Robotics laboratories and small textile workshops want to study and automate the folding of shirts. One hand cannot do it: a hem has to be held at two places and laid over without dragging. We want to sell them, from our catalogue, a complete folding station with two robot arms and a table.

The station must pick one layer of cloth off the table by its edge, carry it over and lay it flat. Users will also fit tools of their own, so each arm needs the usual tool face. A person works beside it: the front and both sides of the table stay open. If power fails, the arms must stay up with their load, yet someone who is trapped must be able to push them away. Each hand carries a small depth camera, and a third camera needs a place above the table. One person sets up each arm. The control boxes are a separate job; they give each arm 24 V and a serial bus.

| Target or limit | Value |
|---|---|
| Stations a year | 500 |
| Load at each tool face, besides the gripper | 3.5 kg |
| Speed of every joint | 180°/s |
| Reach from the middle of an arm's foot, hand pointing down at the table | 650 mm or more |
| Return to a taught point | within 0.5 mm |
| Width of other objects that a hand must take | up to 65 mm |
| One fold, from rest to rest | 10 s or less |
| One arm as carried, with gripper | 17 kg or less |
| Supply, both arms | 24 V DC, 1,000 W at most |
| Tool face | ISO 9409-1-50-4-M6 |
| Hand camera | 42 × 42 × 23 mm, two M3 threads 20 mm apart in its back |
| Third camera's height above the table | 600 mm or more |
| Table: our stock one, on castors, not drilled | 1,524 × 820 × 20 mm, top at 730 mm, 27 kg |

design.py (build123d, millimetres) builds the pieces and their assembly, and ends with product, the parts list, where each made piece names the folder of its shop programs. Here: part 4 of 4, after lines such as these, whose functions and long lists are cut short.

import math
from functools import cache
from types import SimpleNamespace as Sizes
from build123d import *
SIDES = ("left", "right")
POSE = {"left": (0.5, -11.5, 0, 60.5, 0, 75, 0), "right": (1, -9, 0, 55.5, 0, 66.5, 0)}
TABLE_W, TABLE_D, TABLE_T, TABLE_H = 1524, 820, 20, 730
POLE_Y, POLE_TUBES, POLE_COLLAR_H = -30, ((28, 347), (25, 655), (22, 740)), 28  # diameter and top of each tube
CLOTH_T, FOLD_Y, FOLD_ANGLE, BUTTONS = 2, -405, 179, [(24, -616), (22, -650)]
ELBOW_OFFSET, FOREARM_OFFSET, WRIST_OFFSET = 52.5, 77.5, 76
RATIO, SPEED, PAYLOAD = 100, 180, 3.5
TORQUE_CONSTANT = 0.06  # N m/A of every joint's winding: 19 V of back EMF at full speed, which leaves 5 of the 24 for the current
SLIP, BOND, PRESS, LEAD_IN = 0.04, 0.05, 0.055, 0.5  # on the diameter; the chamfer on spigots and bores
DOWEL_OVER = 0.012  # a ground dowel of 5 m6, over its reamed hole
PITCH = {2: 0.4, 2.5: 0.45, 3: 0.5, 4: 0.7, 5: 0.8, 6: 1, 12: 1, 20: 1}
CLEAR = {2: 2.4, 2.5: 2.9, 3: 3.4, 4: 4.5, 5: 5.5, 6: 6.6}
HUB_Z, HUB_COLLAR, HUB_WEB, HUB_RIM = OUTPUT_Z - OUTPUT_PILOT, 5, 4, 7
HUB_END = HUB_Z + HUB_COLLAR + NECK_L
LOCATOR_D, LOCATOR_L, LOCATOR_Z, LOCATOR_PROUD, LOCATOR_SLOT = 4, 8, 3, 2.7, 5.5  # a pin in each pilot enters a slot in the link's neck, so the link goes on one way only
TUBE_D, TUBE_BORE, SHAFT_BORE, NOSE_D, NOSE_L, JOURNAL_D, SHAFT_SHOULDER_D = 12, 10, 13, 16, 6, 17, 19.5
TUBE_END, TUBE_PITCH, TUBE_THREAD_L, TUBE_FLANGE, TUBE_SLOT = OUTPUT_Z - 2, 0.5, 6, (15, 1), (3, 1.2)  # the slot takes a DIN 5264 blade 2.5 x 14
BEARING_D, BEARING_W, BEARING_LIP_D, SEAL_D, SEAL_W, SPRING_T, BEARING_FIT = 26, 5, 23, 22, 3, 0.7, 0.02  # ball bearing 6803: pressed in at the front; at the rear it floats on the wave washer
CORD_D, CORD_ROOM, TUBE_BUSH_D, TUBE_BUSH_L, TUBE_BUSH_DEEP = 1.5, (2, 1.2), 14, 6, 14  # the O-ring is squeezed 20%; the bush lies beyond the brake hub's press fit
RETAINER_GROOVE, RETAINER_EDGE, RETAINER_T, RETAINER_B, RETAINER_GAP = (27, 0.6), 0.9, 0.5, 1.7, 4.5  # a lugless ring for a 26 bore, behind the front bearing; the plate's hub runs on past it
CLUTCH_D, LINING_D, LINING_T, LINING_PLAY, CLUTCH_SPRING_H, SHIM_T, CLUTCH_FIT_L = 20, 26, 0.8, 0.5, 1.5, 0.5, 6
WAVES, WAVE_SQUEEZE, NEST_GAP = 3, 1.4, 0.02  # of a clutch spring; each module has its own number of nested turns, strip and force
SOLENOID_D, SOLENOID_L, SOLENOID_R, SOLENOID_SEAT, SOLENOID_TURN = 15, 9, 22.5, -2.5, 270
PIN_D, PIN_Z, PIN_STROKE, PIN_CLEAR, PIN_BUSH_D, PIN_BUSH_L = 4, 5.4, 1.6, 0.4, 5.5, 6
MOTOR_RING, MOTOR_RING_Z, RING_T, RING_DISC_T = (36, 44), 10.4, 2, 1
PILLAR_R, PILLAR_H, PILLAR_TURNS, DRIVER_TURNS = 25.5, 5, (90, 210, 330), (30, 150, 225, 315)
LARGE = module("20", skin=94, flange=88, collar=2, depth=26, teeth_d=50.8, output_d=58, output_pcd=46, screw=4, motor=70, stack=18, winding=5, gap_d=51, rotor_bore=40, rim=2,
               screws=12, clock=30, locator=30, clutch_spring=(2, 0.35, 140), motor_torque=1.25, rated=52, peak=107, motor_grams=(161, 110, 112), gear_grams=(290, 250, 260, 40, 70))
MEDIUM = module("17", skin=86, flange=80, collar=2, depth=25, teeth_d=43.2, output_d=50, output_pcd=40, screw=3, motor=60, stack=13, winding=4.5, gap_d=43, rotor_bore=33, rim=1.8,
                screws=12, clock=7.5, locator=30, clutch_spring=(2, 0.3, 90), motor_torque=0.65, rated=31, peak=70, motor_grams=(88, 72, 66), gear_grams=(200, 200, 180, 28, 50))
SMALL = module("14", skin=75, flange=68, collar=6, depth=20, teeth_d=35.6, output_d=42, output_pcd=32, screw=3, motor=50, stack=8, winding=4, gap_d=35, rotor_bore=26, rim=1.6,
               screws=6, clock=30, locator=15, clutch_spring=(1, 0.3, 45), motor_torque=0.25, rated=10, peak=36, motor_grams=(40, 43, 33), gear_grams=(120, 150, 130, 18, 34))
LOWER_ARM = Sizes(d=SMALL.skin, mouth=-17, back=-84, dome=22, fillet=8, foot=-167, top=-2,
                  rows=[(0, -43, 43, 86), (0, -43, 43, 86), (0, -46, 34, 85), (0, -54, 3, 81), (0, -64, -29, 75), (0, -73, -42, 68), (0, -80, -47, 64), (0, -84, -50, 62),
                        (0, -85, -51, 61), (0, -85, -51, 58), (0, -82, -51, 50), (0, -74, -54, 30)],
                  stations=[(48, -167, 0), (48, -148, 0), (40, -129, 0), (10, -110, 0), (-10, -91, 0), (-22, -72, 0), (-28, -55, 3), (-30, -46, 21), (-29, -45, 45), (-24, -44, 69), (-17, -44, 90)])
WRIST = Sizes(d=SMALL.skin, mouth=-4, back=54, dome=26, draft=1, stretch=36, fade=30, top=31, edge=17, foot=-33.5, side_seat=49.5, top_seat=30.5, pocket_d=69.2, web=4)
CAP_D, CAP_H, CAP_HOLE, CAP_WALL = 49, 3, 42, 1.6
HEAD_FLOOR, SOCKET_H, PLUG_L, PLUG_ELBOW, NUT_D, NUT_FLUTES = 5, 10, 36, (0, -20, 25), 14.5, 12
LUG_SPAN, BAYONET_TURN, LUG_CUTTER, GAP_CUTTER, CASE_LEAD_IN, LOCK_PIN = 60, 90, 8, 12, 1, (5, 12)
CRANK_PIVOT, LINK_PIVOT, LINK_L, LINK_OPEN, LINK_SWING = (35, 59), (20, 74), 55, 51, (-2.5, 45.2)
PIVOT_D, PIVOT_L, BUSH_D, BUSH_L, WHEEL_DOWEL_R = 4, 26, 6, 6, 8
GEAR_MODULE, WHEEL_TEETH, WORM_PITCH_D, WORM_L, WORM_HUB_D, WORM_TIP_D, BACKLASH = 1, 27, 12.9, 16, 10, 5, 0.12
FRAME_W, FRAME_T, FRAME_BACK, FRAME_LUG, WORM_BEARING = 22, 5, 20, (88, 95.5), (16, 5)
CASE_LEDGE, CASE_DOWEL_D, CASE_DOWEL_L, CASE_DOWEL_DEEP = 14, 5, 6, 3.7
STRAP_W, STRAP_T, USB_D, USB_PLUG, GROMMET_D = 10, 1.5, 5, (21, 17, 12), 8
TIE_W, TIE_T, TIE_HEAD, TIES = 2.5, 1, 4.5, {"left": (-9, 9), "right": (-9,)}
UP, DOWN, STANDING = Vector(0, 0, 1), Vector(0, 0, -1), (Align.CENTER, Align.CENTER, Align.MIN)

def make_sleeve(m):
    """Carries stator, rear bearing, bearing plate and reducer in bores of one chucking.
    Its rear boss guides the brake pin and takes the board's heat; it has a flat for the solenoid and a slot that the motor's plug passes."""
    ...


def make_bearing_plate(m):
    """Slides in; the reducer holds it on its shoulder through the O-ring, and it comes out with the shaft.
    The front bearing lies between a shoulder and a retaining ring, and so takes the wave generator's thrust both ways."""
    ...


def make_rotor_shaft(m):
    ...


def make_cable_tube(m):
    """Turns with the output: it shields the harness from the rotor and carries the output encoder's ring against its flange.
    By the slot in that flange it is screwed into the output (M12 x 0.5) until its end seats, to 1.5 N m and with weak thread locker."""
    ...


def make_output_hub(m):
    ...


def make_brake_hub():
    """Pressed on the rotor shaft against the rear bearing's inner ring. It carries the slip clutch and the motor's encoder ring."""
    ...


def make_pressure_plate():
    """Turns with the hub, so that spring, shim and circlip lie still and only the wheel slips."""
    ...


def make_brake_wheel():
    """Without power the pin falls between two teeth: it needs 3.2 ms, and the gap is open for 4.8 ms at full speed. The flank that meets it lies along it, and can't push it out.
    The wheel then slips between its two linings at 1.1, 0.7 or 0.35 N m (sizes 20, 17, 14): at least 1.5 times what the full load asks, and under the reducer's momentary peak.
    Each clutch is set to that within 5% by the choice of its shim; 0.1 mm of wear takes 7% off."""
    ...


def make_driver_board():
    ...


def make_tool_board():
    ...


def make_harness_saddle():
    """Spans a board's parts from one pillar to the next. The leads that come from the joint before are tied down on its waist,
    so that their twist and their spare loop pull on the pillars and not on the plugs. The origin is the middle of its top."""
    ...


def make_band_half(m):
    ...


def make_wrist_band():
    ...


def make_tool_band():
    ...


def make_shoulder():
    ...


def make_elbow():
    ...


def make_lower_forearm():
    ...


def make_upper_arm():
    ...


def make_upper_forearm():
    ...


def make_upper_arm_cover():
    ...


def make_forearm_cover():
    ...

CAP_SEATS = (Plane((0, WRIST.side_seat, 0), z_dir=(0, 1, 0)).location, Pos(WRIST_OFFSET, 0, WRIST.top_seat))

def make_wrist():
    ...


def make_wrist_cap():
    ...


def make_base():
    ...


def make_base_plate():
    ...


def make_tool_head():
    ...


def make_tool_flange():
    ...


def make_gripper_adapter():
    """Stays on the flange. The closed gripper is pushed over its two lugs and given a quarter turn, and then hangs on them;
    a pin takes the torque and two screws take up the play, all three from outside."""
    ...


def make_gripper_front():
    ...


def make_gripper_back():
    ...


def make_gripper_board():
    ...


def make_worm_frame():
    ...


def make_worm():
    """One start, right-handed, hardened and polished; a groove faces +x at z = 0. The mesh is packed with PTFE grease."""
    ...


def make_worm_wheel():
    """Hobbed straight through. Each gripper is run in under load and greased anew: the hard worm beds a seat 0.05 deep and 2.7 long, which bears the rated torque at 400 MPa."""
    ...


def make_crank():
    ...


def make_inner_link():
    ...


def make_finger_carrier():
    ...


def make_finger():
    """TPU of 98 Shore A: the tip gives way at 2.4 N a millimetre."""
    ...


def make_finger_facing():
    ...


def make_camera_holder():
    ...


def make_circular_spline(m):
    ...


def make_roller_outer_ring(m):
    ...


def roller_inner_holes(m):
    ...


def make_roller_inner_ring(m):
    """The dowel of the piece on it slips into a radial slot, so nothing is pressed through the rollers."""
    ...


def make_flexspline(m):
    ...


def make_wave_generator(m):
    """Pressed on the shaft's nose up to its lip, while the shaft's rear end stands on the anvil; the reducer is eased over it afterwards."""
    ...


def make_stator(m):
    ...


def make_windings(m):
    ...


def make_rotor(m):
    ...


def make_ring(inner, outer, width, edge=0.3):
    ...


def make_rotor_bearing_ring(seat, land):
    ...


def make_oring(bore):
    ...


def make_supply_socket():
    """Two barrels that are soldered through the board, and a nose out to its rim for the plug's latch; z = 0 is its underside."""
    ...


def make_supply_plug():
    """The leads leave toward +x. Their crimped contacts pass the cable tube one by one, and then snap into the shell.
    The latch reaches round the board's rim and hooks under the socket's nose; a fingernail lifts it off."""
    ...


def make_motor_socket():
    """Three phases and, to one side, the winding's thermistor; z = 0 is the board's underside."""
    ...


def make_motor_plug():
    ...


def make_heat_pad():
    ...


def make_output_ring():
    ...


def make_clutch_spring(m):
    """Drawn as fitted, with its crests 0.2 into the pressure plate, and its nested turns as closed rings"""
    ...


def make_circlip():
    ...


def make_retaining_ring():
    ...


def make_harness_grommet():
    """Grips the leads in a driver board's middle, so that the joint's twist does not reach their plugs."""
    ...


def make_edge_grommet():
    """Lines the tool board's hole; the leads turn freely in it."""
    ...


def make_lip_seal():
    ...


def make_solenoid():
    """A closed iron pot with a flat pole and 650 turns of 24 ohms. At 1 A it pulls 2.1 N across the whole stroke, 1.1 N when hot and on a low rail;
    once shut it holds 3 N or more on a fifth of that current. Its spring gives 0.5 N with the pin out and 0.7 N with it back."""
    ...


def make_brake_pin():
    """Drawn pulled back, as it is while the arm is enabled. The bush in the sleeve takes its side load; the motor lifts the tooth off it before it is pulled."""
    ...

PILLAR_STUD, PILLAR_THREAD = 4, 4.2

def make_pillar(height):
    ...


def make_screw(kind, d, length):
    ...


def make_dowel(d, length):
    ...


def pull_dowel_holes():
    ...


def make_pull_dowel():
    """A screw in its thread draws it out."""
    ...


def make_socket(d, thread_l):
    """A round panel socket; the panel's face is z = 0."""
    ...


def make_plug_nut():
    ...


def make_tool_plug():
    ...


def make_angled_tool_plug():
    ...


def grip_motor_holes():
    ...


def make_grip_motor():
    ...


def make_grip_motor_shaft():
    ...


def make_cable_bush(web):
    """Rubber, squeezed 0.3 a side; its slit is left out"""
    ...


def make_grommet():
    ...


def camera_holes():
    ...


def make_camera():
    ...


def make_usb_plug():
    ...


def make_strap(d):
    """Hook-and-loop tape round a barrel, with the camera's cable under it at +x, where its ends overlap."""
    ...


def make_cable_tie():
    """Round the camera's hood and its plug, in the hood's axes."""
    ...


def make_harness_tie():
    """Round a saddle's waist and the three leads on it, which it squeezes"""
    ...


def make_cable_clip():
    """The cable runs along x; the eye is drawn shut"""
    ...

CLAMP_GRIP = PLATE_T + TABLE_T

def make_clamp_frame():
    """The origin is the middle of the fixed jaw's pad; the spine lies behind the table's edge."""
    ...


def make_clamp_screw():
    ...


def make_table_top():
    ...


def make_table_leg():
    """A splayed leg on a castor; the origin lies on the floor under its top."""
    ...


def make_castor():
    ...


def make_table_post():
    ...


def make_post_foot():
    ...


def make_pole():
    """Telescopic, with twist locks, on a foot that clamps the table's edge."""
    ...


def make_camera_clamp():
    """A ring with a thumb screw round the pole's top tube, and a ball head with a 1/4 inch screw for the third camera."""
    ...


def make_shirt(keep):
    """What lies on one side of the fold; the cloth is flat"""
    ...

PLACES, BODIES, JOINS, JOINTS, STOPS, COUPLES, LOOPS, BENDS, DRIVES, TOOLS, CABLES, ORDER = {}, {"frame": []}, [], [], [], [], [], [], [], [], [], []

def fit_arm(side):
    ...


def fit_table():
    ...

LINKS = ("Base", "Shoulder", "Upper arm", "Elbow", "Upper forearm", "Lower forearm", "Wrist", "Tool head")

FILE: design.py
# Straps by link: the joint whose barrel they go round, where along it, and the piece under them if it is not the link.
STRAPS = {7: (6, HUB_Z + 0.2, ""), 5: (4, HUB_END - STRAP_W - 0.5, "Band half"), 3: (2, MEDIUM.shoulder_z + 6, "Band half"), 0: (0, LARGE.shoulder_z - STRAP_W - 3, "")}
# The camera's cable: (link, x, y, z) in that link, or (link, angle) through its strap.
CAMERA_CABLE = {
    "left": [(7, 53, 27, -27), (7, 175), (6, 120, -7, -1), (6, 108, 1, 36), (6, WRIST_OFFSET, -1, 46), (5, -50, -46, 0), (5, -46, -32, -86), (5, 298), (4, 50, 36, 22), (4, 40, 64, -50),
             (3, -40, -50, 50), (3, -98, -24, -50), (3, 100), (2, -70, -10, -40), (1, -72, -22, -50), (0, 125), (0, -95, -50, 30), (0, -120, -55, -400)],
    "right": [(7, 50, 24, -26), (7, 142), (6, 105, 37, -2), (6, 92, 35, 44), (6, 56, -16, 58), (5, -49, -52, -39), (5, -33, -60, -100), (5, 335), (4, 45, 60, 24), (4, 37, 99, -29),
              (3, 8, -112, 22), (3, -30, -104, -42), (3, 165), (2, -14, -54, -40), (1, -16, -64, -50), (0, 165), (0, -95, -52, 40), (0, -120, -55, -400)]}
CAP_CLIP = (6, CAP_SEATS[1] * Pos(0, 0, CAP_H))
CLIPS = {"left": [CAP_CLIP, (5, Plane((-LOWER_ARM.d / 2, -46, 0), x_dir=(0, 0, 1), z_dir=(-1, 0, 0)).location)], "right": [CAP_CLIP]}
TOOL_PLUGS = {"left": ("Angled tool plug", PLUG_ELBOW, (0, -1, 0)), "right": ("Tool plug", UP * PLUG_L, UP)}
TOOL_LEAD = {"left": [(11, 65, -22), (21, 72, -47), (11, 84, -68), (-11, 85, -65), (-17, 78, -45), (-9, 70, -28)], "right": [(0, 103, -2), (7, 113, -52), (4, 77, -49)]}

# The taught fold: seconds, the fingers' swing, how far the hem is turned over, then J1 to J7 of the left and of the right arm.
# The fingertips come down 21 mm apart, press 1 mm into the cloth at the hem's edge and shut, so that they gather a pleat and pinch it.
GATHER, PINCH = 30, LINK_SWING[1]
FOLD = [
    (1.4, 0, 0, (58.24, -16.51, 20, 31.02, 7.66, 46.84, 83.96), (-37.8, -57.64, -15, 6.5, -14.09, 63.93, -27.93)),
    (0.7, GATHER, 0, (58.67, -5.28, 20, 26.95, 3.41, 31.96, 87.44), (-41.9, -43.63, -15, -0.84, -15.23, 42.82, -29.84)),
    (0.4, PINCH, 0, (58.67, -5.28, 20, 26.95, 3.41, 31.96, 87.44), (-41.9, -43.63, -15, -0.84, -15.23, 42.82, -29.84)),
    (0.5, PINCH, 15, (56.9, -15.59, 20, 31.06, 7.34, 45.99, 82.84), (-38.27, -53.39, -14, 4.83, -13.22, 58.09, -27.91)),
    (0.22, PINCH, 30, (52.63, -20.57, 19, 38.06, 7.77, 57.83, 78.09), (-33.31, -53.53, -12, 12.93, -10.53, 66.21, -24.49)),
    (0.22, PINCH, 45, (47.79, -20.51, 17, 46.9, 6.4, 66.71, 72.97), (-28.5, -48.53, -10, 21.87, -7.95, 70.14, -20.7)),
    (0.22, PINCH, 60, (42.78, -16.55, 15, 56.75, 4.43, 72.82, 67.61), (-23.56, -40.96, -9, 30.93, -6.2, 71.64, -16.68)),
    (0.22, PINCH, 75, (38.47, -9.8, 13, 67.05, 2.26, 76.61, 62.5), (-19.91, -31.98, -8, 39.71, -4.46, 71.48, -13.55)),
    (0.22, PINCH, 90, (34.16, -1.23, 12, 77.38, 0.26, 78.58, 57.85), (-17.44, -22.37, -7, 47.93, -2.83, 70.17, -11.22)),
    (0.22, PINCH, 105, (31.13, 8.15, 11, 87.09, -1.58, 79.09, 54.06), (-15.96, -13.03, -6, 55.08, -1.46, 68.05, -9.52)),
    (0.22, PINCH, 120, (28.97, 18.28, 10, 96.4, -3.19, 78.4, 50.85), (-15.03, -3.58, -5, 61.49, -0.34, 65.06, -8.14)),
    (0.22, PINCH, 135, (27.59, 28.27, 9, 104.45, -4.37, 76.51, 48.3), (-13.64, 5.33, -5, 66.55, 0.53, 61.24, -7.13)),
    (0.22, PINCH, 150, (26.18, 37.57, 9, 110.47, -5.72, 73.32, 46.72), (-12.71, 13.48, -5, 70.01, 1.4, 56.58, -6.6)),
    (0.22, PINCH, 165, (25.33, 45.5, 9, 113.55, -6.88, 68.55, 45.93), (-12.16, 20.69, -5, 71.65, 2.27, 51.05, -6.52)),
    (0.3, PINCH, FOLD_ANGLE, (25.53, 51.16, 8, 113.17, -7.02, 62.46, 45.57), (-12.83, 26.41, -4, 71.43, 2.51, 45.1, -6.45)),
    (0.4, GATHER, FOLD_ANGLE, (25.53, 51.16, 8, 113.17, -7.02, 62.46, 45.57), (-12.83, 26.41, -4, 71.43, 2.51, 45.1, -6.45)),
    (0.5, 0, FOLD_ANGLE, (25.8, 47.74, 8, 117.24, -6.3, 69.89, 45.11), (-12.9, 20.93, -4, 74.14, 1.78, 53.27, -5.96)),
    (1.2, 0, FOLD_ANGLE, POSE["left"], POSE["right"])]
SHOW = [{"seconds": seconds, "steady": 0 < hem < FOLD_ANGLE,
         "move": {"hem": hem, **{f"{side} gripper": fingers for side in SIDES},
                  **{f"{side} J{k + 1}": angle - POSE[side][k] for side, pose in zip(SIDES, poses) for k, angle in enumerate(pose)}}} for seconds, fingers, hem, *poses in FOLD]


def placed(name, piece):
    return [at * piece for at in PLACES[name]]


def made(names, material, finish):
    return {name: {"folder": name.lower().replace(" ", "_"), "material": material, "finish": finish} for name in names}


def bought(what, material, finish, grams, **more):
    return {"bought": what, "material": material, "finish": finish, "grams": grams, **more}


def thread(male, d, start, end, pitch=None):
    return {"male": male, "d": d, "pitch": pitch or PITCH[d], "from": [0, 0, start], "to": [0, 0, end]}


def threads_of(holes):
    return [{"male": False, "d": h.tap, "pitch": PITCH[h.tap], "from": h.at, "to": h.at + h.way * h.tap_depth} for h in holes if h.tap]


def module_pieces(m):
    motor = f"frameless torque motor {m.motor} x {m.stack}, bore {m.rotor_bore}, {m.motor_torque} N m, 24 V winding of {TORQUE_CONSTANT} N m/A, with thermistor"
    gear = f"strain wave reducer, high-torque hollow cup unit {m.name} with crossed roller bearing, {RATIO} to 1, {m.rated} N m"
    turns, strip, force = m.clutch_spring
    parts = ("Circular spline", "Crossed roller outer ring", "Crossed roller inner ring", "Flexspline", "Wave generator")
    pieces = {f"{part} {m.name}": bought(gear, "alloy steel", "bright steel", grams) for part, grams in zip(parts, m.gear_grams)}
    pieces[f"{parts[2]} {m.name}"]["threads"] = threads_of(roller_inner_holes(m)) + [thread(False, TUBE_D, TUBE_END - TUBE_THREAD_L + 1, TUBE_END, TUBE_PITCH)]
    return {**made([f"Sleeve {m.name}", f"Bearing plate {m.name}", f"Cable tube {m.name}"] + [f"Output hub {m.name}"] * (m is not SMALL), "aluminium 6061-T6", "aluminium"),
            **made([f"Rotor shaft {m.name}"], "aluminium 7075-T6", "aluminium"),
            **made([f"Band half {m.name}"] * (m is not SMALL), "aluminium 5052-H32", SILVER), **pieces,
            f"Stator {m.name}": bought(motor, "laminated silicon steel", "steel", m.motor_grams[0]),
            f"Windings {m.name}": bought(motor, "copper, potted", "copper", m.motor_grams[1]),
            f"Rotor {m.name}": bought(motor, "steel ring with neodymium magnets", "nickel", m.motor_grams[2]),
            f"Clutch spring {m.name}": bought(f"wave spring washer {CLUTCH_D} x {LINING_D}, nested {turns} x {strip}, free height {CLUTCH_SPRING_H + WAVE_SQUEEZE}, {force} N at {CLUTCH_SPRING_H}",
                                              "spring steel", "steel", round(1.6 * turns * strip, 1), flexible=True),
            f"O-ring {m.name}": {"bought": f"ORING {m.oring_d}x{CORD_D}"},
            f"Strap {m.name}": bought(f"hook-and-loop strap {STRAP_W} wide, for {m.skin}", "fabric", "white plastic", 3, flexible=True)}


WHITE, SILVER, BLACK = "#f4f4f2 paint", "aluminium", "black anodised"
STANDARDS = {"Cap screw": "ISO4762", "Countersunk screw": "ISO10642", "Button screw": "ISO7380", "Set screw": "ISO4026", "Dowel": "ISO2338"}
TABLE = f"office table {TABLE_W} x {TABLE_D} with legs"
SOLENOID = f"pot solenoid {SOLENOID_D} x {SOLENOID_L} on a foot, 24 V, 1 W holding, 24 ohm, 1 A for 40 ms to pull in, spring-extended locking pin, stroke {PIN_STROKE}, 0.6 N"
GRIP_MOTOR = "brushless planetary gear motor 24 V 20 W, 32 x 30, 0.18 N m (0.36 peak), Hall sensors, ball bearing output"
TOOL_PLUG = "circular connector plug M12 A, 12 pins, 30 V, 1.5 A"

if __name__ == "__main__":
    fit_table()
    for arm in SIDES:
        fit_arm(arm)

    assembly = Compound(children=[
        *placed("Base plate", make_base_plate()),  # Base plate
        *placed("Base", make_base()),  # Base
        *placed("Shoulder", make_shoulder()),  # Shoulder
        *placed("Upper arm", make_upper_arm()),  # Upper arm
        *placed("Upper arm cover", make_upper_arm_cover()),  # Upper arm cover
        *placed("Elbow", make_elbow()),  # Elbow
        *placed("Upper forearm", make_upper_forearm()),  # Upper forearm
        *placed("Forearm cover", make_forearm_cover()),  # Forearm cover
        *placed("Lower forearm", make_lower_forearm()),  # Lower forearm
        *placed("Wrist", make_wrist()),  # Wrist
        *placed("Wrist cap", make_wrist_cap()),  # Wrist cap
        *placed("Wrist band", make_wrist_band()),  # Wrist band
        *placed("Tool band", make_tool_band()),  # Tool band
        *placed("Tool head", make_tool_head()),  # Tool head
        *placed("Tool board", make_tool_board()),  # Tool board
        *placed("Tool flange", make_tool_flange()),  # Tool flange
        *placed("Brake hub", make_brake_hub()),  # Brake hub
        *placed("Brake wheel", make_brake_wheel()),  # Brake wheel
        *placed("Pressure plate", make_pressure_plate()),  # Pressure plate
        *placed("Harness saddle", make_harness_saddle()),  # Harness saddle
        *placed("Driver board", make_driver_board()),  # Driver board
        *placed("Band half 20", make_band_half(LARGE)),  # Band half 20
        *placed("Band half 17", make_band_half(MEDIUM)),  # Band half 17
        *placed("Output hub 20", make_output_hub(LARGE)),  # Output hub 20

        *placed("Output hub 17", make_output_hub(MEDIUM)),  # Output hub 17
        *placed("Sleeve 20", make_sleeve(LARGE)),  # Sleeve 20
        *placed("Sleeve 17", make_sleeve(MEDIUM)),  # Sleeve 17
        *placed("Sleeve 14", make_sleeve(SMALL)),  # Sleeve 14
        *placed("Bearing plate 20", make_bearing_plate(LARGE)),  # Bearing plate 20
        *placed("Bearing plate 17", make_bearing_plate(MEDIUM)),  # Bearing plate 17
        *placed("Bearing plate 14", make_bearing_plate(SMALL)),  # Bearing plate 14
        *placed("Rotor shaft 20", make_rotor_shaft(LARGE)),  # Rotor shaft 20
        *placed("Rotor shaft 17", make_rotor_shaft(MEDIUM)),  # Rotor shaft 17
        *placed("Rotor shaft 14", make_rotor_shaft(SMALL)),  # Rotor shaft 14
        *placed("Cable tube 20", make_cable_tube(LARGE)),  # Cable tube 20
        *placed("Cable tube 17", make_cable_tube(MEDIUM)),  # Cable tube 17
        *placed("Cable tube 14", make_cable_tube(SMALL)),  # Cable tube 14
        *placed("Stator 20", make_stator(LARGE)),  # Stator 20
        *placed("Stator 17", make_stator(MEDIUM)),  # Stator 17
        *placed("Stator 14", make_stator(SMALL)),  # Stator 14
        *placed("Windings 20", make_windings(LARGE)),  # Windings 20
        *placed("Windings 17", make_windings(MEDIUM)),  # Windings 17
        *placed("Windings 14", make_windings(SMALL)),  # Windings 14
        *placed("Rotor 20", make_rotor(LARGE)),  # Rotor 20
        *placed("Rotor 17", make_rotor(MEDIUM)),  # Rotor 17
        *placed("Rotor 14", make_rotor(SMALL)),  # Rotor 14
        *placed("Circular spline 20", make_circular_spline(LARGE)),  # Circular spline 20
        *placed("Circular spline 17", make_circular_spline(MEDIUM)),  # Circular spline 17
        *placed("Circular spline 14", make_circular_spline(SMALL)),  # Circular spline 14
        *placed("Flexspline 20", make_flexspline(LARGE)),  # Flexspline 20
        *placed("Flexspline 17", make_flexspline(MEDIUM)),  # Flexspline 17
        *placed("Flexspline 14", make_flexspline(SMALL)),  # Flexspline 14
        *placed("Wave generator 20", make_wave_generator(LARGE)),  # Wave generator 20
        *placed("Wave generator 17", make_wave_generator(MEDIUM)),  # Wave generator 17
        *placed("Wave generator 14", make_wave_generator(SMALL)),  # Wave generator 14
        *placed("Crossed roller outer ring 20", make_roller_outer_ring(LARGE)),  # Crossed roller outer ring 20
        *placed("Crossed roller outer ring 17", make_roller_outer_ring(MEDIUM)),  # Crossed roller outer ring 17
        *placed("Crossed roller outer ring 14", make_roller_outer_ring(SMALL)),  # Crossed roller outer ring 14
        *placed("Crossed roller inner ring 20", make_roller_inner_ring(LARGE)),  # Crossed roller inner ring 20
        *placed("Crossed roller inner ring 17", make_roller_inner_ring(MEDIUM)),  # Crossed roller inner ring 17
        *placed("Crossed roller inner ring 14", make_roller_inner_ring(SMALL)),  # Crossed roller inner ring 14
        *placed("Rotor bearing inner ring", make_rotor_bearing_ring(JOURNAL_D, 19.5)),  # Rotor bearing inner ring
        *placed("Rotor bearing outer ring", make_rotor_bearing_ring(BEARING_D, 19.7)),  # Rotor bearing outer ring
        *placed("Preload washer", make_ring(21, BEARING_D - 0.4, SPRING_T, 0.1)),  # Preload washer
        *placed("Motor encoder ring", make_ring(*MOTOR_RING, RING_T, 0.1)),  # Motor encoder ring
        *placed("Output encoder ring", make_output_ring()),  # Output encoder ring
        *placed("Brake lining", make_ring(CLUTCH_D + LINING_PLAY, LINING_D, LINING_T, 0.1)),  # Brake lining
        *placed("Clutch spring 20", make_clutch_spring(LARGE)),  # Clutch spring 20
        *placed("Clutch spring 17", make_clutch_spring(MEDIUM)),  # Clutch spring 17
        *placed("Clutch spring 14", make_clutch_spring(SMALL)),  # Clutch spring 14
        *placed("Clutch shim", make_ring(CLUTCH_D + 0.1, LINING_D, SHIM_T, 0.1)),  # Clutch shim
        *placed("Circlip", make_circlip()),  # Circlip
        *placed("Retaining ring", make_retaining_ring()),  # Retaining ring
        *placed("Brake pin bush", make_ring(PIN_D + 0.06, PIN_BUSH_D, PIN_BUSH_L, 0.2)),  # Brake pin bush
        *placed("Wrist cable bush", make_cable_bush(WRIST.web)),  # Wrist cable bush
        *placed("Head cable bush", make_cable_bush(HEAD_FLOOR)),  # Head cable bush
        *placed("Lip seal", make_lip_seal()),  # Lip seal
        *placed("Brake solenoid", make_solenoid()),  # Brake solenoid
        *placed("Brake pin", make_brake_pin()),  # Brake pin
        *placed("Board pillar", make_pillar(PILLAR_H)),  # Board pillar
        *placed("Heat pad", make_heat_pad()),  # Heat pad
        *placed("Base socket", make_socket(20, 8)),  # Base socket
        *placed("Tool socket", make_socket(12, 6)),  # Tool socket
        *placed("Tool plug", make_tool_plug()),  # Tool plug
        *placed("Tool plug nut", make_plug_nut()),  # Tool plug nut
        *placed("Angled tool plug", make_angled_tool_plug()),  # Angled tool plug
        *placed("Angled tool plug nut", make_plug_nut()),  # Angled tool plug nut
        *placed("Cable clip", make_cable_clip()),  # Cable clip
        *placed("Cable tie", make_cable_tie()),  # Cable tie
        *placed("Harness tie", make_harness_tie()),  # Harness tie
        *placed("Supply socket", make_supply_socket()),  # Supply socket
        *placed("Supply plug", make_supply_plug()),  # Supply plug
        *placed("Motor socket", make_motor_socket()),  # Motor socket
        *placed("Motor plug", make_motor_plug()),  # Motor plug
        *placed("Harness grommet", make_harness_grommet()),  # Harness grommet
        *placed("Edge grommet", make_edge_grommet()),  # Edge grommet
        *placed("Tube bush", make_ring(TUBE_D + SLIP, TUBE_BUSH_D, TUBE_BUSH_L, 0.2)),  # Tube bush
        *placed("O-ring 20", make_oring(LARGE.oring_d)),  # O-ring 20
        *placed("O-ring 17", make_oring(MEDIUM.oring_d)),  # O-ring 17
        *placed("O-ring 14", make_oring(SMALL.oring_d)),  # O-ring 14
        *placed("Gripper adapter", make_gripper_adapter()),  # Gripper adapter
        *placed("Gripper back", make_gripper_back()),  # Gripper back
        *placed("Gripper front", make_gripper_front()),  # Gripper front
        *placed("Gripper board", make_gripper_board()),  # Gripper board
        *placed("Worm frame", make_worm_frame()),  # Worm frame
        *placed("Worm", make_worm()),  # Worm
        *placed("Worm wheel", make_worm_wheel()),  # Worm wheel
        *placed("Crank", make_crank()),  # Crank
        *placed("Inner link", make_inner_link()),  # Inner link
        *placed("Finger carrier", make_finger_carrier()),  # Finger carrier
        *placed("Finger", make_finger()),  # Finger
        *placed("Finger facing", make_finger_facing()),  # Finger facing
        *placed("Camera holder", make_camera_holder()),  # Camera holder
        *placed("Camera", make_camera()),  # Camera
        *placed("USB plug", make_usb_plug()),  # USB plug
        *placed("Grommet", make_grommet()),  # Grommet
        *placed("Gripper motor", make_grip_motor()),  # Gripper motor
        *placed("Gripper motor shaft", make_grip_motor_shaft()),  # Gripper motor shaft
        *placed("Worm bearing inner ring", make_ring(WORM_TIP_D, 8.5, WORM_BEARING[1], 0.15)),  # Worm bearing inner ring
        *placed("Worm bearing outer ring", make_ring(9, *WORM_BEARING)),  # Worm bearing outer ring
        *placed("Pivot bush", make_ring(PIVOT_D + SLIP, BUSH_D, BUSH_L, 0.2)),  # Pivot bush
        *placed("Strap 20", make_strap(LARGE.skin)),  # Strap 20
        *placed("Strap 17", make_strap(MEDIUM.skin)),  # Strap 17
        *placed("Strap 14", make_strap(SMALL.skin)),  # Strap 14
        *placed("Clamp frame", make_clamp_frame()),  # Clamp frame
        *placed("Clamp screw", make_clamp_screw()),  # Clamp screw
        *placed("Table top", make_table_top()),  # Table top
        *placed("Table leg", make_table_leg()),  # Table leg
        *placed("Table post", make_table_post()),  # Table post
        *placed("Pole", make_pole()),  # Pole
        *placed("Camera clamp", make_camera_clamp()),  # Camera clamp
        *placed("Shirt", make_shirt(Keep.TOP)),  # Shirt
        *placed("Shirt hem", make_shirt(Keep.BOTTOM)),  # Shirt hem
        *placed("Table castor", make_castor()),  # Table castor
        *placed("Table post foot", make_post_foot()),  # Table post foot
        *placed("Button screw M2.5x10", make_screw("ISO7380", 2.5, 10)),  # Button screw M2.5x10
        *placed("Button screw M3x12", make_screw("ISO7380", 3, 12)),  # Button screw M3x12
        *placed("Button screw M3x6", make_screw("ISO7380", 3, 6)),  # Button screw M3x6
        *placed("Button screw M3x8", make_screw("ISO7380", 3, 8)),  # Button screw M3x8
        *placed("Cap screw M2x5", make_screw("ISO4762", 2, 5)),  # Cap screw M2x5
        *placed("Cap screw M2.5x10", make_screw("ISO4762", 2.5, 10)),  # Cap screw M2.5x10
        *placed("Cap screw M2.5x5", make_screw("ISO4762", 2.5, 5)),  # Cap screw M2.5x5
        *placed("Cap screw M3x10", make_screw("ISO4762", 3, 10)),  # Cap screw M3x10
        *placed("Cap screw M3x12", make_screw("ISO4762", 3, 12)),  # Cap screw M3x12
        *placed("Cap screw M3x30", make_screw("ISO4762", 3, 30)),  # Cap screw M3x30
        *placed("Cap screw M3x8", make_screw("ISO4762", 3, 8)),  # Cap screw M3x8
        *placed("Cap screw M4x10", make_screw("ISO4762", 4, 10)),  # Cap screw M4x10
        *placed("Cap screw M4x12", make_screw("ISO4762", 4, 12)),  # Cap screw M4x12
        *placed("Cap screw M5x12", make_screw("ISO4762", 5, 12)),  # Cap screw M5x12
        *placed("Cap screw M6x16", make_screw("ISO4762", 6, 16)),  # Cap screw M6x16
        *placed("Countersunk screw M2x4", make_screw("ISO10642", 2, 4)),  # Countersunk screw M2x4
        *placed("Countersunk screw M2x6", make_screw("ISO10642", 2, 6)),  # Countersunk screw M2x6
        *placed("Countersunk screw M3x8", make_screw("ISO10642", 3, 8)),  # Countersunk screw M3x8
        *placed("Countersunk screw M4x8", make_screw("ISO10642", 4, 8)),  # Countersunk screw M4x8
        *placed("Set screw M3x4", make_screw("ISO4026", 3, 4)),  # Set screw M3x4
        *placed("Dowel 3x14", make_dowel(3, 14)),  # Dowel 3x14
        *placed("Dowel 3x8", make_dowel(3, 8)),  # Dowel 3x8
        *placed("Dowel 4x14", make_dowel(4, 14)),  # Dowel 4x14
        *placed("Dowel 4x26", make_dowel(4, 26)),  # Dowel 4x26
        *placed("Dowel 4x8", make_dowel(LOCATOR_D, LOCATOR_L)),  # Dowel 4x8
        *placed("Hollow dowel", make_ring(CLEAR[3], CASE_DOWEL_D + DOWEL_OVER, CASE_DOWEL_L, 0.2)),  # Hollow dowel
        *placed("Dowel 5x12", make_dowel(5, 12)),  # Dowel 5x12
        *placed("Pull dowel", make_pull_dowel()),  # Pull dowel
        *placed("Dowel 6x12", make_dowel(6, 12)),  # Dowel 6x12
    ])

    product = {
        "name": "Two-arm cloth folding station",
        "yearly": 500,
        "pieces": {
            **made([*LINKS[:7], "Gripper back", "Gripper front"], "aluminium A356", WHITE),
            **made(["Upper arm cover", "Forearm cover", "Wrist cap"], "ABS", "#f4f4f2 plastic"),
            **made(["Wrist band", "Tool band", "Tool head", "Tool flange"], "aluminium 6061-T6", SILVER),
            **made(["Base plate", "Worm frame"], "aluminium 6061-T6", "aluminium"),
            **made(["Gripper adapter", "Crank", "Inner link", "Finger carrier"], "aluminium 6061-T6", BLACK),
            **made(["Driver board", "Tool board", "Gripper board"], "FR4", "green"),
            **made(["Worm"], "alloy steel 42CrMo4", "steel"),
            **made(["Brake hub"], "free-cutting steel 11SMnPb30", "steel"),
            **made(["Brake wheel", "Pressure plate"], "spring steel", "steel"),
            **made(["Harness saddle"], "PA6-GF30", "black plastic"),
            **made(["Worm wheel"], "phosphor bronze", "bronze"),
            **made(["Finger"], "TPU", "#e8861c plastic"),
            **made(["Finger facing"], "rubber", "black rubber"),
            **made(["Camera holder"], "PETG", "white plastic"),
            **module_pieces(LARGE), **module_pieces(MEDIUM), **module_pieces(SMALL),
            **{f"{use} bearing {ring} ring": {"bought": f"BEARING {size}"} for use, size in (("Rotor", 6803), ("Worm", 625)) for ring in ("inner", "outer")},
            **{name: {"bought": f"{STANDARDS[kind]} {size}", **({"finish": "blackened steel"} if kind != "Dowel" else {})}
               for name in PLACES for kind, _, size in [name.rpartition(" ")] if kind in STANDARDS},
            "Preload washer": bought("wave spring washer for a 26 mm bearing", "spring steel", "steel", 0.4),
            "Tube bush": bought("plain bush 12 x 14 x 6, polymer", "acetal (POM)", "dark grey plastic", 0.35),
            "Harness grommet": bought("strain relief grommet for three leads, 11 mm hole", "rubber", "black rubber", 0.4),
            "Edge grommet": bought("open grommet, 9 mm bore, 11 mm hole", "rubber", "black rubber", 0.2),
            **{f"Supply {part}": bought(f"low-profile wire-to-board power connector, {part}, 2 poles, keyed, latching, 60 V, 30 A", "brass, PA6", "yellow plastic", 1.2) for part in ("socket", "plug")},
            **{f"Motor {part}": bought(f"wire-to-board motor connector, {part}, 3 + 2 poles, keyed, 60 V, 20 A, 30 A peak", "brass, PA6", "yellow plastic", 1.2) for part in ("socket", "plug")},
            "Heat pad": bought("self-adhesive thermal gap pad 12 x 6 x 6, 6 W/mK, insulating", "silicone", "grey rubber", 1.3),
            "Brake lining": bought(f"friction washer {CLUTCH_D} x {LINING_D} x {LINING_T}, dry, friction 0.35", "phenolic laminate", "brown plastic", 0.3),
            "Clutch shim": bought(f"shim washer {CLUTCH_D} x {LINING_D} x {SHIM_T}, hardened, chosen from 0.2 to 1 in steps of 0.1", "spring steel", "steel", 0.8),
            "Circlip": bought("shaft circlip DIN 471 20 x 1.2, groove 19 x 1.3", "spring steel", "blackened spring steel", 1.3, flexible=True),
            "Retaining ring": bought(f"single-turn spiral retaining ring for a {BEARING_D} mm bore, {RETAINER_B} x {RETAINER_T}, groove {RETAINER_GROOVE[0]} x {RETAINER_GROOVE[1]}",
                                     "spring steel", "blackened spring steel", 0.5, flexible=True),
            "Brake pin bush": bought(f"plain bush {PIN_D} x {PIN_BUSH_D} x {PIN_BUSH_L}, wrapped bronze, PTFE lined", "phosphor bronze", "bronze", 0.6),
            "Hollow dowel": bought(f"ground hollow dowel {CASE_DOWEL_D} m6 x {CASE_DOWEL_L} for M3", "steel", "steel", 0.5),
            "Pull dowel": bought(f"ground dowel with M3 pulling thread DIN 7979 {LOCK_PIN[0]} m6 x {LOCK_PIN[1]}", "hardened steel", "steel", 1.5, threads=threads_of(pull_dowel_holes())),
            "Harness tie": bought(f"cable tie {TIE_W} x 100, 80 N", "PA6", "white plastic", 0.2, flexible=True),
            "Cable tie": bought(f"cable tie {TIE_W} x 200", "PA6", "white plastic", 0.5, flexible=True),
            "Lip seal": bought(f"rotary shaft seal {NOSE_D} x {SEAL_D} x {SEAL_W}, NBR", "rubber NBR", "black rubber", 1.3),
            "Motor encoder ring": bought("magnetic encoder ring 44 x 36 x 2, axial, 10 pole pairs", "bonded neodymium", "dark grey plastic", 6),
            "Output encoder ring": bought("magnetic encoder ring 30 x 12 x 1.8, axial, nonius 32 / 31 pole pairs", "steel, ferrite layer", "dark grey plastic", 6),
            "Brake solenoid": bought(SOLENOID, "steel, copper", "zinc steel", 10),
            "Brake pin": bought(SOLENOID, "hardened steel", "steel", 1.9),
            "Board pillar": bought(f"male-female hexagon standoff M2.5 x {PILLAR_H} + {PILLAR_STUD}, brass", "brass", "brass", 0.7,
                                   threads=[thread(True, 2.5, 0, -PILLAR_STUD), thread(False, 2.5, PILLAR_H, PILLAR_H - PILLAR_THREAD)]),
            "Base socket": bought("circular panel socket M20, supply and bus, 24 V, 25 A", "brass", "nickel", 22, threads=[thread(True, 20, 0, -8)]),
            "Tool socket": bought("circular connector M12 A, 12 pins, panel, 30 V, 1.5 A", "brass", "nickel", 9, threads=[thread(True, 12, 0, -6), thread(True, 12, 3, SOCKET_H)]),  # only supply and bus are wired
            "Tool plug": bought(TOOL_PLUG, "PA6", "black plastic", 6),
            "Tool plug nut": bought(TOOL_PLUG, "brass", "nickel", 7, threads=[thread(False, 12, 4, SOCKET_H)]),
            "Angled tool plug": bought(f"{TOOL_PLUG}, angled", "PA6", "black plastic", 7),
            "Angled tool plug nut": bought(f"{TOOL_PLUG}, angled", "brass", "nickel", 7, threads=[thread(False, 12, 4, SOCKET_H)]),
            "Cable clip": bought("self-adhesive cable clip", "PA6", "light grey plastic", 0.6),
            "Gripper motor": bought(GRIP_MOTOR, "steel, copper", "steel", 105, threads=threads_of(grip_motor_holes())),
            "Gripper motor shaft": bought(GRIP_MOTOR, "steel", "steel", 3),
            "Pivot bush": bought("plain bush 4 x 6 x 6, polymer", "acetal (POM)", "dark grey plastic", 0.15),
            **{f"{use} cable bush": bought(f"slit cable bush for a 16 mm hole in {web} mm", "rubber", "black rubber", 0.8) for use, web in (("Wrist", WRIST.web), ("Head", HEAD_FLOOR))},
            "Grommet": bought("strain relief grommet for a 5 mm cable", "rubber", "black rubber", 0.6),
            "Camera": bought("stereo depth camera 42 x 42 x 23, USB, 5 V 1.5 W", "aluminium", "aluminium", 60, threads=threads_of(camera_holes())),
            "USB plug": bought("USB 3 angled plug", "PVC", "black plastic", 6),
            "Clamp frame": bought("C-clamp, 50 opening, 65 throat, 2.5 kN", "ductile iron", "black paint", 380, threads=[thread(False, 10, -CLAMP_GRIP - 26, -CLAMP_GRIP - 42, 1.5)]),
            "Clamp screw": bought("C-clamp, 50 opening, 65 throat, 2.5 kN", "steel", "blackened steel", 70, threads=[thread(True, 10, -7, -62, 1.5)]),
            "Table top": bought(TABLE, "laminated chipboard", "#d6964a paint", 16200),
            "Table leg": bought(TABLE, "steel tube", "grey paint", 1100),
            "Table castor": bought(TABLE, "PA6", "black plastic", 130),
            "Table post": bought(TABLE, "steel tube", "#2b2b2d paint", 950),
            "Table post foot": bought(TABLE, "steel tube", "light grey paint", 400),
            "Pole": bought("telescopic camera pole with desk clamp", "aluminium tube", "black paint", 620),
            "Camera clamp": bought(f"camera clamp for a {POLE_TUBES[-1][0]} mm tube, with ball head and 1/4 inch screw", "aluminium", BLACK, 80),
            **{name: bought("polo shirt", "fabric", "#1a3fae paint", 90, prop=True) for name in ("Shirt", "Shirt hem")}},
        # The drives are rated as their reducers are at 2000 rpm. At full stretch, with the whole payload on top of the gripper, J2 holds 72, J3 42 and J4 36 N m:
        # over that rating, two thirds of the peak or less, and held all day on 12, 7 and 6 A (17, 10 and 9 A while lifting). The links have no room for larger reducers.
        "bodies": BODIES, "joins": JOINS, "joints": JOINTS, "stops": STOPS, "loops": LOOPS, "couples": COUPLES, "bends": BENDS, "drives": DRIVES, "tools": TOOLS,
        # Rails of each arm:
        #   24 V, 21 A at most: from the control box by the base socket (25 A), then board to board up to the tool board (red and black, 2.5 mm2 PTFE torsion wire, 30 A plugs).
        #     The box plans moves within its 500 W, limits the current, trips on a short and takes the braking energy; mains, its fuse and its earth end there.
        #     Its stop button slows the arm and then cuts this rail: the bridges go dead and the springs push all brake pins in.
        #     A dead arm can be pushed away through its slip clutches, with about 350 N at the wrist.
        #   12 V, 0.1 A: a step-down converter on each driver board, for the gates and for the 5 V regulator of the output encoder.
        #   3.3 V, 0.3 A: a step-down converter on each board, for controller, transceiver and encoder chips.
        #   5 V, 0.3 A: each camera, from the host by its USB cable.
        # Motors J1, J2 (12.5 A, 26 peak), J3 to J5 (7.5 A, 17 peak), J6, J7 (2.5 A, 9 peak): the bridge on their own driver board, by three yellow leads.
        #   These currents give the reducers' ratings at 70% efficiency, and the boards allow no more than the peak.
        #   Their thermistors come by a grey pair in the same plug; the board also reads its bridge's temperature and the rail's voltage.
        # Brake solenoids (1 A for 40 ms, one joint after the other, then 0.2 A, chopped at 20%): a slow 0.5 A fuse and a low-side switch on the same board, by two white leads.
        # Motor and output encoders: two chips on the board's underside read the rings, with no cable.
        # RS-485 (blue pair): base socket, seven driver boards, tool board. Each board has a TVS array at the plug where the pair comes in, and the tool's bus one at each end.
        # Gripper motor (0.8 A, 1.6 peak): the bridge on the gripper board, by three yellow leads; its Hall sensors by a grey five-core lead.
        #   Supply (fused at 1.5 A) and bus come by tool board, tool socket and the black lead.
        # Each link holds 150 mm of spare lead: it reaches out of the link's mouth, where it is plugged into the next module before that goes in.
        # A joint's twist spreads over the lead from the grommet on one board to the saddle on the next, and winds its spare loop: 340 to 430 mm, and 210 at J7.
        # The plugs lie beyond both grips, and are latched. The leads in the links are drawn taut
        "cables": CABLES, "order": ORDER, "show": SHOW,
        "spec": {"volts": 24, "watts": 1000,  # both arms at most; 400 in usual work
                 "grams": 2 * (13700 + 800) + 2 * 1600 + 27400}}  # two arms and grippers; cameras, plates and clamps; table, pole with its camera clamp, and shirt (the last two groups estimated)
